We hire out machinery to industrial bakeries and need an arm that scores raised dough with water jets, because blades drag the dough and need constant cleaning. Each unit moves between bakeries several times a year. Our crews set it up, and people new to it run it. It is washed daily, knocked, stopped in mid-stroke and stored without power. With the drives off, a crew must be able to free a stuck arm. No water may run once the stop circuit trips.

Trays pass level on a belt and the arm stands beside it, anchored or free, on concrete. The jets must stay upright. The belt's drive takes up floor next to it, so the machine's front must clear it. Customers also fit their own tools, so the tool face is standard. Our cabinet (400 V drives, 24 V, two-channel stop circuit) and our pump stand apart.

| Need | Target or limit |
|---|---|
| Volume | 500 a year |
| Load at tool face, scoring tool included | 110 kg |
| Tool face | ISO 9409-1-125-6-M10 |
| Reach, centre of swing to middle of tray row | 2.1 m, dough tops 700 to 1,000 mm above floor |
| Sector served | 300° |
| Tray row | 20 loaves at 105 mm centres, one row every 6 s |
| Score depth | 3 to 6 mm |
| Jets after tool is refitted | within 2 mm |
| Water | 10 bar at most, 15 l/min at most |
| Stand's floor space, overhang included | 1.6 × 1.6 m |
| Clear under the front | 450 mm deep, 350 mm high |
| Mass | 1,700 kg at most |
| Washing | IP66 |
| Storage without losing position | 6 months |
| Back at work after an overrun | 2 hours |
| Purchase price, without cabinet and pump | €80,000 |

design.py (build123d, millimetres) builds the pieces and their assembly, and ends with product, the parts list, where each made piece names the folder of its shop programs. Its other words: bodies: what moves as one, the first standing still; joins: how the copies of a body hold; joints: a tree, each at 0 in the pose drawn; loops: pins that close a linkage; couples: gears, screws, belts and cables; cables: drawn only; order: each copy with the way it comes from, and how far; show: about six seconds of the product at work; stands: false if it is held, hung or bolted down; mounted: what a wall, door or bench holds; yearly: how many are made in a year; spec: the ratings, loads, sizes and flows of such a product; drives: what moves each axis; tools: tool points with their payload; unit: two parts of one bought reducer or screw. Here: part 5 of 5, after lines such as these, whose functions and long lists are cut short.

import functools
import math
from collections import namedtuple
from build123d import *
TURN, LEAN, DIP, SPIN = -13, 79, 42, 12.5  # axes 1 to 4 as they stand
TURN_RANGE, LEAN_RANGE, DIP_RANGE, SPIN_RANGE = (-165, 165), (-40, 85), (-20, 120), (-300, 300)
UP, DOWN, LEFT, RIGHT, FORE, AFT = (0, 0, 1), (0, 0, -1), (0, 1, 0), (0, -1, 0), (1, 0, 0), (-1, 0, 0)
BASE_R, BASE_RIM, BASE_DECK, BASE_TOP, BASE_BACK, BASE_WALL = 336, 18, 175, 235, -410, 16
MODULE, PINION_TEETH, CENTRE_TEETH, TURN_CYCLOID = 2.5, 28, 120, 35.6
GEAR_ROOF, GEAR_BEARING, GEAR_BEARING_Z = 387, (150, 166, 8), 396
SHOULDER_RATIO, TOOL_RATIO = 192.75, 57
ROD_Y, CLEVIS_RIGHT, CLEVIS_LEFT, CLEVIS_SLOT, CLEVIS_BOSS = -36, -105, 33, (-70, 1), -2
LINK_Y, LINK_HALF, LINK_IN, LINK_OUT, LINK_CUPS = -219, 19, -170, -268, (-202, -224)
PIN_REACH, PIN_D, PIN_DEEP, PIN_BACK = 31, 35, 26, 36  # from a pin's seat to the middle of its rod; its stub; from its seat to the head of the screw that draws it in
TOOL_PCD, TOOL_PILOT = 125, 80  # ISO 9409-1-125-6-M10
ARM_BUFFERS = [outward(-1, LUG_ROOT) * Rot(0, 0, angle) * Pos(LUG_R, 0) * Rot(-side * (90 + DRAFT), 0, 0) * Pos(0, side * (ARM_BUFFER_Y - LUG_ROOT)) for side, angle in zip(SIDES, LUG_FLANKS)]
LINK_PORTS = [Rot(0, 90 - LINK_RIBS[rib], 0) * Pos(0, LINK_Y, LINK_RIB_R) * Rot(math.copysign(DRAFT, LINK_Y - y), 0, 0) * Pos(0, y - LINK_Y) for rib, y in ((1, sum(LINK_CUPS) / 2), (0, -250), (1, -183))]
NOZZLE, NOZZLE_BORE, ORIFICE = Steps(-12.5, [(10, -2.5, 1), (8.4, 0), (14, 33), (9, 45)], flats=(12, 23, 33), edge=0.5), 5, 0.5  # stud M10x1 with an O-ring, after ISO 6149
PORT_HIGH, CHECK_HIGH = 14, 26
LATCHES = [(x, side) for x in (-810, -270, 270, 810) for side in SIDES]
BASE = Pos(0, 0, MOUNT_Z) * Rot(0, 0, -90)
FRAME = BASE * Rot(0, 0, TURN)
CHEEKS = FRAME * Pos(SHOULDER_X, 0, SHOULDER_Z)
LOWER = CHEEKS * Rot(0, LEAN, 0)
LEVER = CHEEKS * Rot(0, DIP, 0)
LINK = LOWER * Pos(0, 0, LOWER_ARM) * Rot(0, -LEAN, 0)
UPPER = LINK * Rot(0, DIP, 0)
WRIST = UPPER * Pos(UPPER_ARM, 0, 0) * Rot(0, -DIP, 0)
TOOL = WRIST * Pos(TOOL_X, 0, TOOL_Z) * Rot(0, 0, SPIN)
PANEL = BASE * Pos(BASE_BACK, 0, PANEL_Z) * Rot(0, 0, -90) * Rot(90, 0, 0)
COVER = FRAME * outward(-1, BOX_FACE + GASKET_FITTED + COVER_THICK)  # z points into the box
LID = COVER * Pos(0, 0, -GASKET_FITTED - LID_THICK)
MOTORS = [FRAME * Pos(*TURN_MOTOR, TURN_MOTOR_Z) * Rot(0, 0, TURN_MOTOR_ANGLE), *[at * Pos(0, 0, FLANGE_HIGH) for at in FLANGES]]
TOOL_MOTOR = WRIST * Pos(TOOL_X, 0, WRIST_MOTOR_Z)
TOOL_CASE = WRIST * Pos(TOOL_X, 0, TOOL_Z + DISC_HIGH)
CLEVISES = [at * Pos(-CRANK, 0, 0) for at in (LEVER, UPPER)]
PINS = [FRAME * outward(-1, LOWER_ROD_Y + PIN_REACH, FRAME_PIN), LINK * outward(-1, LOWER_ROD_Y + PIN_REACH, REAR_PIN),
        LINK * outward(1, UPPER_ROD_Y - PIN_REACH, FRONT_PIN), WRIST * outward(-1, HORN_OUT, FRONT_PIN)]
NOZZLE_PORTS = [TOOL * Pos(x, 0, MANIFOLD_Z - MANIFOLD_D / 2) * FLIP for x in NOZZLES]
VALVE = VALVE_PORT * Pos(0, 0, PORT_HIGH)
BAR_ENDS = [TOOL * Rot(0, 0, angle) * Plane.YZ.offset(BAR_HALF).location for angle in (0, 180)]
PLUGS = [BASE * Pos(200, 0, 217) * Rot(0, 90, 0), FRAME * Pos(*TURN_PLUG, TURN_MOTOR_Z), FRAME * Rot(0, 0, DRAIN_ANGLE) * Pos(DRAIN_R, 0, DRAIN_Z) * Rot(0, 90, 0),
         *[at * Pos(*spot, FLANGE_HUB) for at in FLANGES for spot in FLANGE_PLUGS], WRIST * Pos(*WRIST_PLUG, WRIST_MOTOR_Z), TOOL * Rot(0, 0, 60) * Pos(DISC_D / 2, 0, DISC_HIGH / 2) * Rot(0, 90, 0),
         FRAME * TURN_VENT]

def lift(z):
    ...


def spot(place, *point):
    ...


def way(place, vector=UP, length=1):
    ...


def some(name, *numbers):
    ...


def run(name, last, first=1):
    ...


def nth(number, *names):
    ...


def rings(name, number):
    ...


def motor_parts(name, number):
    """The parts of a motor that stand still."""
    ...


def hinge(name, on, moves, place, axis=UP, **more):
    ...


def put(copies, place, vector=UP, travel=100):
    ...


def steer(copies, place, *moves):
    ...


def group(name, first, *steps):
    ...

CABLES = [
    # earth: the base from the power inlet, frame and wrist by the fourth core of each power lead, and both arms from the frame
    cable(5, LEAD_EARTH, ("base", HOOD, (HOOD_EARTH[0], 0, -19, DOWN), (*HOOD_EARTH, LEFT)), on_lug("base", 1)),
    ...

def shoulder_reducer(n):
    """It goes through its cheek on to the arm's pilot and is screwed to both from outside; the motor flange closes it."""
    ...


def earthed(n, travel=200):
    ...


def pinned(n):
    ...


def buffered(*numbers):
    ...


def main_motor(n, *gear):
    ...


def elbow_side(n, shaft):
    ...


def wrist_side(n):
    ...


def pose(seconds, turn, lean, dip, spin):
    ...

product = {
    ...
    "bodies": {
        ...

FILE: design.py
        "tool": [*nth(1, "Tool disc", "Tool reducer carrier", "Tool reducer cycloid set", "Centring disc", "Spine top", "Bar channel", "Manifold", "Valve socket", "Water valve", "Grommet", "Junction box", "Drain O-ring"), "Oil plug-9",
                 *run("Disc screw", 6), *run("Tool screw", 4), *run("Latch", 8), *run("Latch keeper", 8), *run("Nozzle", 20), *run("Nozzle socket", 20), *run("Nozzle O-ring", 20), *run("Check valve", 20),
                 *run("Manifold hanger", 4), *run("Pipe clamp", 8), *run("Pipe screw", 8), *run("End screw", 8), *run("Spine tube", 4),
                 *[copy for n in (1, 2) for copy in nth(n, "Dowel", "Flush elbow", "Flush cock", "Spine side", "Spine cap", "Bar bulkhead", "Bar end", "Seam strap", "Bar cover", "Junction screw")]],
    },
    "joins": [
        # TIG welds of the stand and the bar, pickled afterwards, and tight all round on the manifold and the spine; the latches are spot welded
        ["Pedestal-1", "Sole plate-1", "weld"], ["Top plate-1", "Pedestal-1", "weld"],
        *[[f"Girder-{n}", other, "weld"] for n in (1, 2) for other in ("Pedestal-1", "Top plate-1", *some("Girder cap", n, n + 2))],
        *[[f"{a}-{n}", f"{b}-1", "weld"] for n in (1, 2) for a, b in (("Spine side", "Spine top"), ("Spine side", "Bar channel"), ("Bar bulkhead", "Bar channel"), ("Seam strap", "Bar channel"), ("Weld stud", "Battery lid"))],
        *[[a, b, "weld"] for a in (*run("Spine cap", 2), *run("Spine tube", 4)) for b in ("Spine top-1", "Bar channel-1")], *[[a, b, "weld"] for a in run("Spine cap", 2) for b in run("Spine side", 2)],
        *[[stud, "Box cover-1", "weld"] for stud in run("Lid stud", 4)],
        ["Clamp shelf-1", "Connector plate-1", "weld"], ["Button guard-1", "Box cover-1", "weld"], *[[hanger, "Bar channel-1", "weld"] for hanger in run("Manifold hanger", 4)],
        *[[half, "Manifold-1", "clamp"] for half in run("Pipe clamp", 8)],
        *[[socket, "Manifold-1", "weld"] for socket in ("Valve socket-1", *run("Nozzle socket", 20))],
        *[join for n in range(1, 9) for join in ([f"Latch keeper-{n}", "Bar channel-1", "weld"], [f"Latch-{n}", f"Bar cover-{(n + 3) // 4}", "weld"])],
        # rubber-cased seals, T-rings and caps are drawn without the 0.3 by which they grip, and the link's O-ring is only squeezed in its recess
        *[[f"{a}-1", f"{b}-1", "press"] for a, b in (("Oil seal", "Frame"), ("Gear bearing inner ring", "Centre gear"), ("Port grommet", "Frame"), ("Harness grommet", "Cable guide"),
                                                     ("Crank bearing outer ring", "Lower arm"), ("Crank cap", "Lower arm"), ("Link seal", "Link"), ("Link cap", "Link"),
                                                     ("Link O-ring", "Link ring"), ("Centring disc", "Spine top"), ("Grommet", "Bar channel"))],
        *[[dowel, holder, "press"] for dowel, holder in zip(run("Dowel", 6), ("Tool disc-1", "Tool disc-1", *run("Shoulder reducer carrier", 2), "Frame-1", "Frame-1"))],
        *[[f"{a}-{n}", b, "press"] for n, shaft in ((1, "Elbow shaft-1"), (2, "Link shaft-1")) for a, b in (
            ("Elbow bearing outer ring", "Lower arm-1"), ("Elbow bearing inner ring", shaft), ("V-ring", shaft), ("T-ring", "Lower arm-1"), ("Support ring", f"V-ring-{n + 2}"),
            ("Link bearing outer ring", "Link-1"), ("Link bearing inner ring", "Link shaft-1"), ("Rod shaft", ("Crank-1", "Upper arm-1")[n - 1]), ("Drive rod bearing outer ring", "Drive rod-1"),
            ("Drive rod bearing inner ring", f"Rod shaft-{n}"), ("Wrist shaft", "Upper arm-1"), ("Wrist seal", "Wrist housing-1"), ("Wrist bearing outer ring", "Wrist housing-1"),
            ("Wrist bearing inner ring", f"Wrist shaft-{n}"), ("Small cap", f"Wrist shaft-{n}"), ("Wrist cap", "Wrist housing-1"))],
        *[[a, b, "press"] for n, holder, rod in ((1, "Frame-1", "Lower rod-1"), (2, "Link-1", "Lower rod-1"), (3, "Link-1", "Upper rod-1"), (4, "Wrist housing-1", "Upper rod-1")) for a, b in (
            (f"Rod pin-{n}", holder), (f"Rod bearing inner ring-{n}", f"Rod pin-{n}"), (f"Rod bearing outer ring-{n}", rod), (f"Sealing ring-{n}", rod), (f"Sealing ring-{n + 4}", rod), (f"Rod seal-{n}", "Drive rod-1"))],
    ],
    "joints": [
        hinge("axis 1", "base", "frame", BASE * lift(BASE_TOP), range=[a - TURN for a in TURN_RANGE]),  # the stop pin meets its lug 1 degree beyond
        # The controller keeps the arms 25 to 155 degrees apart, and buffers catch the crank at 23.5 and the tail at 156.5, so axis 2 gives way for the last 5 degrees
        hinge("axis 2", "frame", "lower arm", CHEEKS, LEFT, range=[a - LEAN for a in LEAN_RANGE], after={"axis 3": sum(LEAN_RANGE) / 2 - DIP, "axis 4": 90 - SPIN}),
        hinge("axis 3", "frame", "crank", CHEEKS, LEFT, range=[a - DIP for a in DIP_RANGE], after={"axis 2": sum(DIP_RANGE) / 2 - LEAN, "axis 4": 90 - SPIN}),
        hinge("elbow", "lower arm", "upper arm", UPPER, LEFT),
        hinge("drive rod foot", "crank", "drive rod", CLEVISES[0] * Pos(0, ROD_Y), LEFT),
        hinge("link pivot", "upper arm", "link", LINK * Pos(0, LINK_Y), LEFT),
        hinge("lower rod foot", "frame", "lower rod", PINS[0] * lift(PIN_REACH)),
        hinge("upper rod foot", "link", "upper rod", PINS[2] * lift(PIN_REACH)),
        hinge("wrist pivot", "upper arm", "wrist", WRIST, LEFT),
        # This is the bare robot's range. The controller keeps axis 4 within 110 each way unless a blanking plug, in the tool plug's place, closes both channels of a loop;
        # so a broken core or a plug left off gives the narrow range.
        hinge("axis 4", "wrist", "tool", TOOL_CASE, range=[a - SPIN for a in SPIN_RANGE]),
        hinge("centre gear", "frame", "centre gear", FRAME * lift(GEAR_ROOF)),
        *[hinge(f"rotor {n}", "frame", f"rotor {n}", MOTORS[n - 1]) for n in (1, 2, 3)],
        hinge("rotor 4", "wrist", "rotor 4", TOOL_MOTOR),
    ],
    "loops": [{"between": bodies, "at": spot(place, 0, 0, 0), "axis": way(FRAME, LEFT)}
              for bodies, place in ((["drive rod", "upper arm"], CLEVISES[1] * Pos(0, ROD_Y)), (["lower rod", "link"], PINS[1] * lift(PIN_REACH)), (["upper rod", "wrist"], PINS[3] * lift(PIN_REACH)))],
    "couples": [  # each cycloid set rides on its carrier without turning
        {"follows": "centre gear", "drive": "axis 1", "ratio": -TURN_CYCLOID, "between": ["Centre gear-1", "Turn reducer cycloid set-1"], "unit": True},  # the case is the output, and turns against the centre gear
        {"follows": "rotor 1", "drive": "centre gear", "ratio": -CENTRE_TEETH / PINION_TEETH, "between": ["Pinion-1", "Centre gear-1"]},
        *[{"follows": f"rotor {n + 1}", "drive": f"axis {n + 1}", "ratio": side * SHOULDER_RATIO, "between": nth(n, "Shoulder input gear", "Shoulder reducer cycloid set"), "unit": True} for n, side in ((1, 1), (2, -1))],
        {"follows": "rotor 4", "drive": "axis 4", "ratio": TOOL_RATIO, "between": nth(1, "Tool input gear", "Tool reducer cycloid set"), "unit": True},
    ],
    "drives": [  # motor torque x ratio x 0.85, or the reducer's rating where that is less
        # at full reach with 110 kg axis 2 holds 3250 and axis 3 holds 1750: the rods carry the upper arm's and the wrist's moments past the lower arm
        {"joint": "axis 1", "by": nth(1, "Motor stator", "Motor rotor"), "rated": 3100, "peak": 7800, "speed": 145, "brake": True},
        {"joint": "axis 2", "by": nth(2, "Motor stator", "Motor rotor"), "rated": 3900, "peak": 11700, "speed": 110, "brake": True},
        {"joint": "axis 3", "by": nth(3, "Motor stator", "Motor rotor"), "rated": 3900, "peak": 11700, "speed": 120, "brake": True},
        {"joint": "axis 4", "by": nth(1, "Wrist motor stator", "Wrist motor rotor"), "rated": 335, "peak": 1000, "speed": 400, "brake": True},
    ],
    "tools": [{"on": "Tool disc-1", "at": spot(TOOL, 0, 0, 0), "payload_kg": 110}],  # the bar counts towards it
    # Rails, all from the controller's cabinet, whose two-channel stop circuit cuts the drives, drops the brakes and shuts both valves:
    #   drive outputs, 3 x 400 V: 12 A, 38 A peak to each main motor (4 x 4 mm2), 12 A peak to the wrist motor (4 x 1.5 mm2), by the power inlet and the power leads;
    #   24 V 4 A for the brakes, from a battery at the power inlet when the cabinet is dead: power inlet, brake board (a button, a fuse and a 40 V clamp for each brake, and a timer that pulses those of axes 2 and 3), measuring board, and a pair in each motor's signal lead;
    #   24 V 0.3 A and the serial line: first signal inlet, measuring board; by the signal leads it excites and reads each resolver and reads each winding's thermistor,
    #     on which the controller trips; without 24 V the 3.6 V battery feeds it, and it pulses the resolvers and goes on counting their turns;
    #   24 V 0.4 A for the water valve: second signal inlet, user cable, tool connector, junction box, valve lead; the user cable also has the blanking plug's two pairs,
    #     and one for a bridge in the tool plug;
    #   24 V 0.4 A for the supply valve, only while that bridge is closed and axis 4 is within 110: power inlet, the valve's lead. It shuts off all hoses at the base.
    "cables": CABLES,
    "order": [
        {"put": ["Sole plate-1"]}, put(["Pedestal-1"], BASE),

        group("deck", ["Top plate-1"], put(run("Girder", 2), BASE), put(run("Girder cap", 2), BASE, FORE), put(run("Girder cap", 4, 3), BASE, AFT)), put(["@deck"], BASE), put(run("Guide sleeve", 2), BASE),
        group("turret", ["Frame-1"], put(["Oil seal-1", "Stop pin-1"], FRAME, DOWN, 200), put(["Gear spring-1"], FRAME, DOWN, 200), put(["Set screw-1"], FRAME, RIGHT), *earthed(2),
              group("turn reducer", nth(1, "Turn reducer case", "Turn reducer carrier", "Turn reducer cycloid set", "Centre gear") + rings("Turn reducer", 1), put(["Turret O-ring-1"], FRAME), put(rings("Gear", 1), FRAME)),
              put(["@turn reducer"], FRAME, DOWN, 250), put(run("Turret screw", 16), FRAME, DOWN),
              group("base", ["Base-1"], put([*run("Base O-ring", 3), "Deck plug-1"], BASE), put(["Oil plug-1"], PLUGS[0], travel=160), *earthed(1), put(["Turn sync plate-1"], BASE), put(some("Sync screw", 1, 2), BASE)),
              put(["@base"], BASE, DOWN), put(run("Carrier screw", 12), BASE, DOWN, 280)),
        put(["@turret"], BASE, travel=250), put(["Cable guide-1"], FRAME), put(run("Guide screw", 3), FRAME), put(["Harness grommet-1"], FRAME), *pinned(1),
        *[steer(run(name, last, last - 3), BASE, (UP, 130), (out, 400)) for name in ("Foot washer", "Foot bolt") for last, out in ((4, FORE), (8, (-1, 0, 1)))],
        # lower arm and crank are joined on the bench, and hung between the cheeks as one
        group("lower arm", ["Lower arm-1"], *earthed(3), *earthed(4), put(rings("Crank", 1), LOWER, RIGHT), put(["Crank circlip-1"], LOWER, RIGHT), *buffered(2, 3, 5, 6),
              *[put(copies, LOWER * at) for n, at in enumerate(ARM_BUFFERS, 1) for copies in (nth(n, "Arm buffer"), some("Arm buffer screw", 2 * n - 1, 2 * n))],
              steer(["Arm clamp-1"], LOWER, (FORE, 40), (LEFT, 200)), put(run("Arm clamp screw", 4), LOWER, AFT), put(["Crank-1"], LOWER, RIGHT), steer(["Crank cap-1"], LOWER, (LEFT, 30), (DOWN, 220))),
        put(["@lower arm"], FRAME, (1, 0, 1), 800), *shoulder_reducer(1), *shoulder_reducer(2),
        *[put(nth(n, "Oil plug"), PLUGS[n - 1]) for n in (2, 3, 10)],
        *main_motor(1, *nth(1, "Pinion", "Pinion washer", "Pinion screw")), *main_motor(2, *nth(1, "Shoulder input gear", "Input gear screw")), *main_motor(3, *nth(2, "Shoulder input gear", "Input gear screw")),
        put(["Upper arm-1"], LOWER, travel=300), put(["Harness clamp-1"], UPPER), put(run("Clamp screw", 2), UPPER), *earthed(5), *elbow_side(1, "Elbow shaft-1"), *elbow_side(2, "Link shaft-1"),
        group("drive rod", ["Drive rod-1"], *[put(rings("Drive rod", n), FRAME, RIGHT) for n in (1, 2)], put(some("Rod seal", 1, 2), FRAME, LEFT), put(some("Rod seal", 3, 4), FRAME, RIGHT), put(run("Thrust washer", 2), FRAME, LEFT)),
        put(["@drive rod"], LEVER, AFT, 200), *[put(run(name, 2), FRAME, RIGHT, travel) for name, travel in (("Rod shaft", 160), ("Keeper washer", 40), ("Keeper screw", 40))],
        put(["Wrist housing-1"], UPPER, FORE, 200), *wrist_side(1), *wrist_side(2), *pinned(4), put(run("Grease plug", 2), WRIST), *[put([copy], WRIST, AFT, 40) for copy in nth(1, "Cable clip", "Clip screw")],
        group("tool reducer", nth(1, "Tool reducer case", "Tool reducer carrier", "Tool reducer cycloid set"), put(["Tool reducer O-ring-1"], WRIST),
              put(["Tool sync plate-1"], WRIST, LEFT), put(some("Sync screw", 3, 4), WRIST, LEFT)),
        group("disc", ["Tool disc-1"], put(["Drain O-ring-1", "Dowel-2"], TOOL)),
        *[put(copies, WRIST, DOWN) for copies in (["@tool reducer"], run("Tool reducer screw", 8), ["@disc"], run("Disc screw", 6), ["Dowel-1"])], put(["Oil plug-8"], PLUGS[7]), put(["Oil plug-9"], PLUGS[8]),
        group("upper rod", ["Upper rod-1"], *[put(rings("Rod", n), FRAME, RIGHT) for n in (3, 4)], put(some("Circlip", 3, 4), FRAME, RIGHT), put(some("Sealing ring", 3, 8), FRAME, RIGHT), put(some("Sealing ring", 4, 7), FRAME, LEFT)),
        group("link", ["Link-1"], *pinned(2), *pinned(3), *[put([copy], LINK * at) for copy, at in zip(("Grease nipple-1", *run("Relief valve", 2)), LINK_PORTS)],
              *[put(copies, FRAME, LEFT) for copies in (rings("Link", 1), ["Block disc-1"], ["Link seal-1"])]),
        group("lower rod", ["Lower rod-1"], *[put(rings("Rod", n), FRAME, RIGHT) for n in (1, 2)], put(some("Circlip", 1, 2), FRAME, RIGHT), put(some("Sealing ring", 5, 6), FRAME, RIGHT), put(some("Sealing ring", 1, 2), FRAME, LEFT)),
        *[put(copies, FRAME, RIGHT, 120) for copies in (["@upper rod"], ["Link O-ring-1"], ["Link ring-1"], ["@link"], rings("Link", 2), ["Link nut-1"], ["Link cap-1"], ["@lower rod"])],
        *[put(nth(n, name), PINS[n - 1], travel=60) for n in (1, 2, 3, 4) for name in ("Locking washer", "Locking screw")],
        group("bracket", ["Horn bracket-1"], put(["Water coupler-2"], WRIST, RIGHT), put(["Coupler nut-2"], WRIST, LEFT, 50), put(["Hose elbow-1"], WRIST, LEFT, 40),
              put(["Tool socket-1", "Tool plug-1", *run("Plug lever", 2)], WRIST, RIGHT), put(run("Socket screw", 2), WRIST, LEFT, 40)),
        steer(["@bracket"], WRIST, (FORE, 200)), put(run("Bracket screw", 2), WRIST, LEFT),
        group("wrist motor", motor_parts("Wrist motor", 1) + ["Wrist motor rotor-1"], *[put([copy], WRIST, DOWN) for copy in ("Wrist motor O-ring-1", "Tool input gear-1", "Pinion screw-2")]),
        put(["@wrist motor"], WRIST, travel=400), put(run("Wrist motor screw", 4), WRIST, travel=60),
        put(["Port grommet-1"], FRAME, LEFT, 140), put(run("Standoff", 8), FRAME, LEFT, 140), put(["Measuring board-1", "Brake board-1"], FRAME, LEFT, 140), put(run("Board screw", 8), FRAME, LEFT, 140),
        group("cover", ["Box cover-1"], put(run("Lid stud", 4), COVER, DOWN), put(["Button guard-1"], COVER, DOWN),
              *[step for n in (1, 2, 3, 4) for step in (put(nth(n, "Brake button"), COVER, DOWN), put(nth(n, "Button nut"), COVER))]),
        group("lid", ["Battery lid-1"], *[put(copies, LID) for copies in (run("Weld stud", 2), ["Battery-1"], run("Battery nut", 2))]),
        *[put(copies, FRAME, LEFT) for copies in (["Box gasket-1"], ["@cover"], run("Cover screw", 6), ["Lid gasket-1"], ["@lid"], run("Lid nut", 4))],
        group("panel", ["Connector plate-1"], put(["Clamp shelf-1"], PANEL, DOWN), put(["Power inlet-1", "Water coupler-1", *run("Signal inlet", 2)], PANEL), put(["Coupler nut-1", *run("Inlet nut", 2)], PANEL, DOWN),
              put(["Inlet hood-1", "Supply valve-1"], PANEL, DOWN), put(["Hose swivel-1"], PANEL, DOWN), put(run("Inlet screw", 4), PANEL), put(["Base clamp-1"], BASE), put(run("Base clamp screw", 3), BASE)),
        put(["@panel"], PANEL, travel=150), put(run("Panel screw", 4), PANEL), *buffered(1, 4),
        group("manifold", ["Manifold-1"], put(["Valve socket-1"], TOOL), *[put(run(name, 20), TOOL, DOWN) for name in ("Nozzle socket", "Check valve", "Nozzle O-ring", "Nozzle")], put(["Water valve-1"], TOOL),
              put(["Flush elbow-1"], TOOL, FORE), put(["Flush elbow-2"], TOOL, AFT), put(run("Flush cock", 2), TOOL, DOWN)),
        group("bar", ["Spine top-1"], put(run("Spine tube", 4), TOOL, DOWN), put(run("Spine side", 2), TOOL, DOWN), put(["Spine cap-1"], TOOL, FORE), put(["Spine cap-2"], TOOL, AFT),
              put(["Bar channel-1"], TOOL, DOWN), put([*run("Bar bulkhead", 2), *run("Manifold hanger", 4)], TOOL, DOWN),
              put(["Seam strap-1"], TOOL, LEFT), put(["Seam strap-2"], TOOL, RIGHT),
              put(["Centring disc-1", "Junction box-1", "Grommet-1"], TOOL), put(run("Junction screw", 2), TOOL, DOWN, 200),
              put(run("Pipe clamp", 4), TOOL, RIGHT), steer(["@manifold"], TOOL, (RIGHT, 14), (DOWN, 180)), put(run("Pipe clamp", 8, 5), TOOL, RIGHT), put(run("Pipe screw", 8), TOOL, RIGHT),
              *[put(copies, at) for n, at in enumerate(BAR_ENDS, 1) for copies in (nth(n, "Bar end"), run("End screw", 4 * n, 4 * n - 3))]),
        put(["@bar"], TOOL, DOWN), put(run("Tool screw", 4), TOOL, DOWN, 260),
        put(run("Bar cover", 2), TOOL, DOWN, 180), *[put(nth(n, "Latch", "Latch keeper"), TOOL, (0, side, 0)) for n, (_, side) in enumerate(LATCHES, 1)],
    ],
    "show": [pose(1.4, 0, 12, 5, 90), pose(1.1, 20, 62, 70, 70), pose(0.9, -15, 68, 58, 105), pose(0.8, 20, 62, 70, 70), pose(1.1, -40, 35, 15, 40), pose(1.1, TURN, LEAN, DIP, SPIN)],
    "stands": False, "mounted": ["Sole plate-1"],  # six M24 anchors; the cell's fence keeps people from the links
    "spec": {"grams": 1365000,  # the robot's 925 kg, and an estimate of 400 for the stand and 40 for the bar
             "ip": 66,  # motors, gears, board box, inlets and junction box are each sealed; base and arms are open, and drain
             "loads": [{"on": "Tool disc-1", "newtons": 1080, "way": [0, 0, -1], "at": spot(TOOL, 0, 0, 0)}, {"in": "Manifold-1", "bar": 10}],
             "flows": [{"of": "water", "bar": 10, "in": spot(VALVE, 0, 0, 47), "out": spot(NOZZLE_PORTS[0], 0, 0, PORT_HIGH + CHECK_HIGH + 43), "bore": ORIFICE}],  # the valve is drawn open
             "mates": [["Tool disc-1", f"PCD {TOOL_PCD}"]]},
}
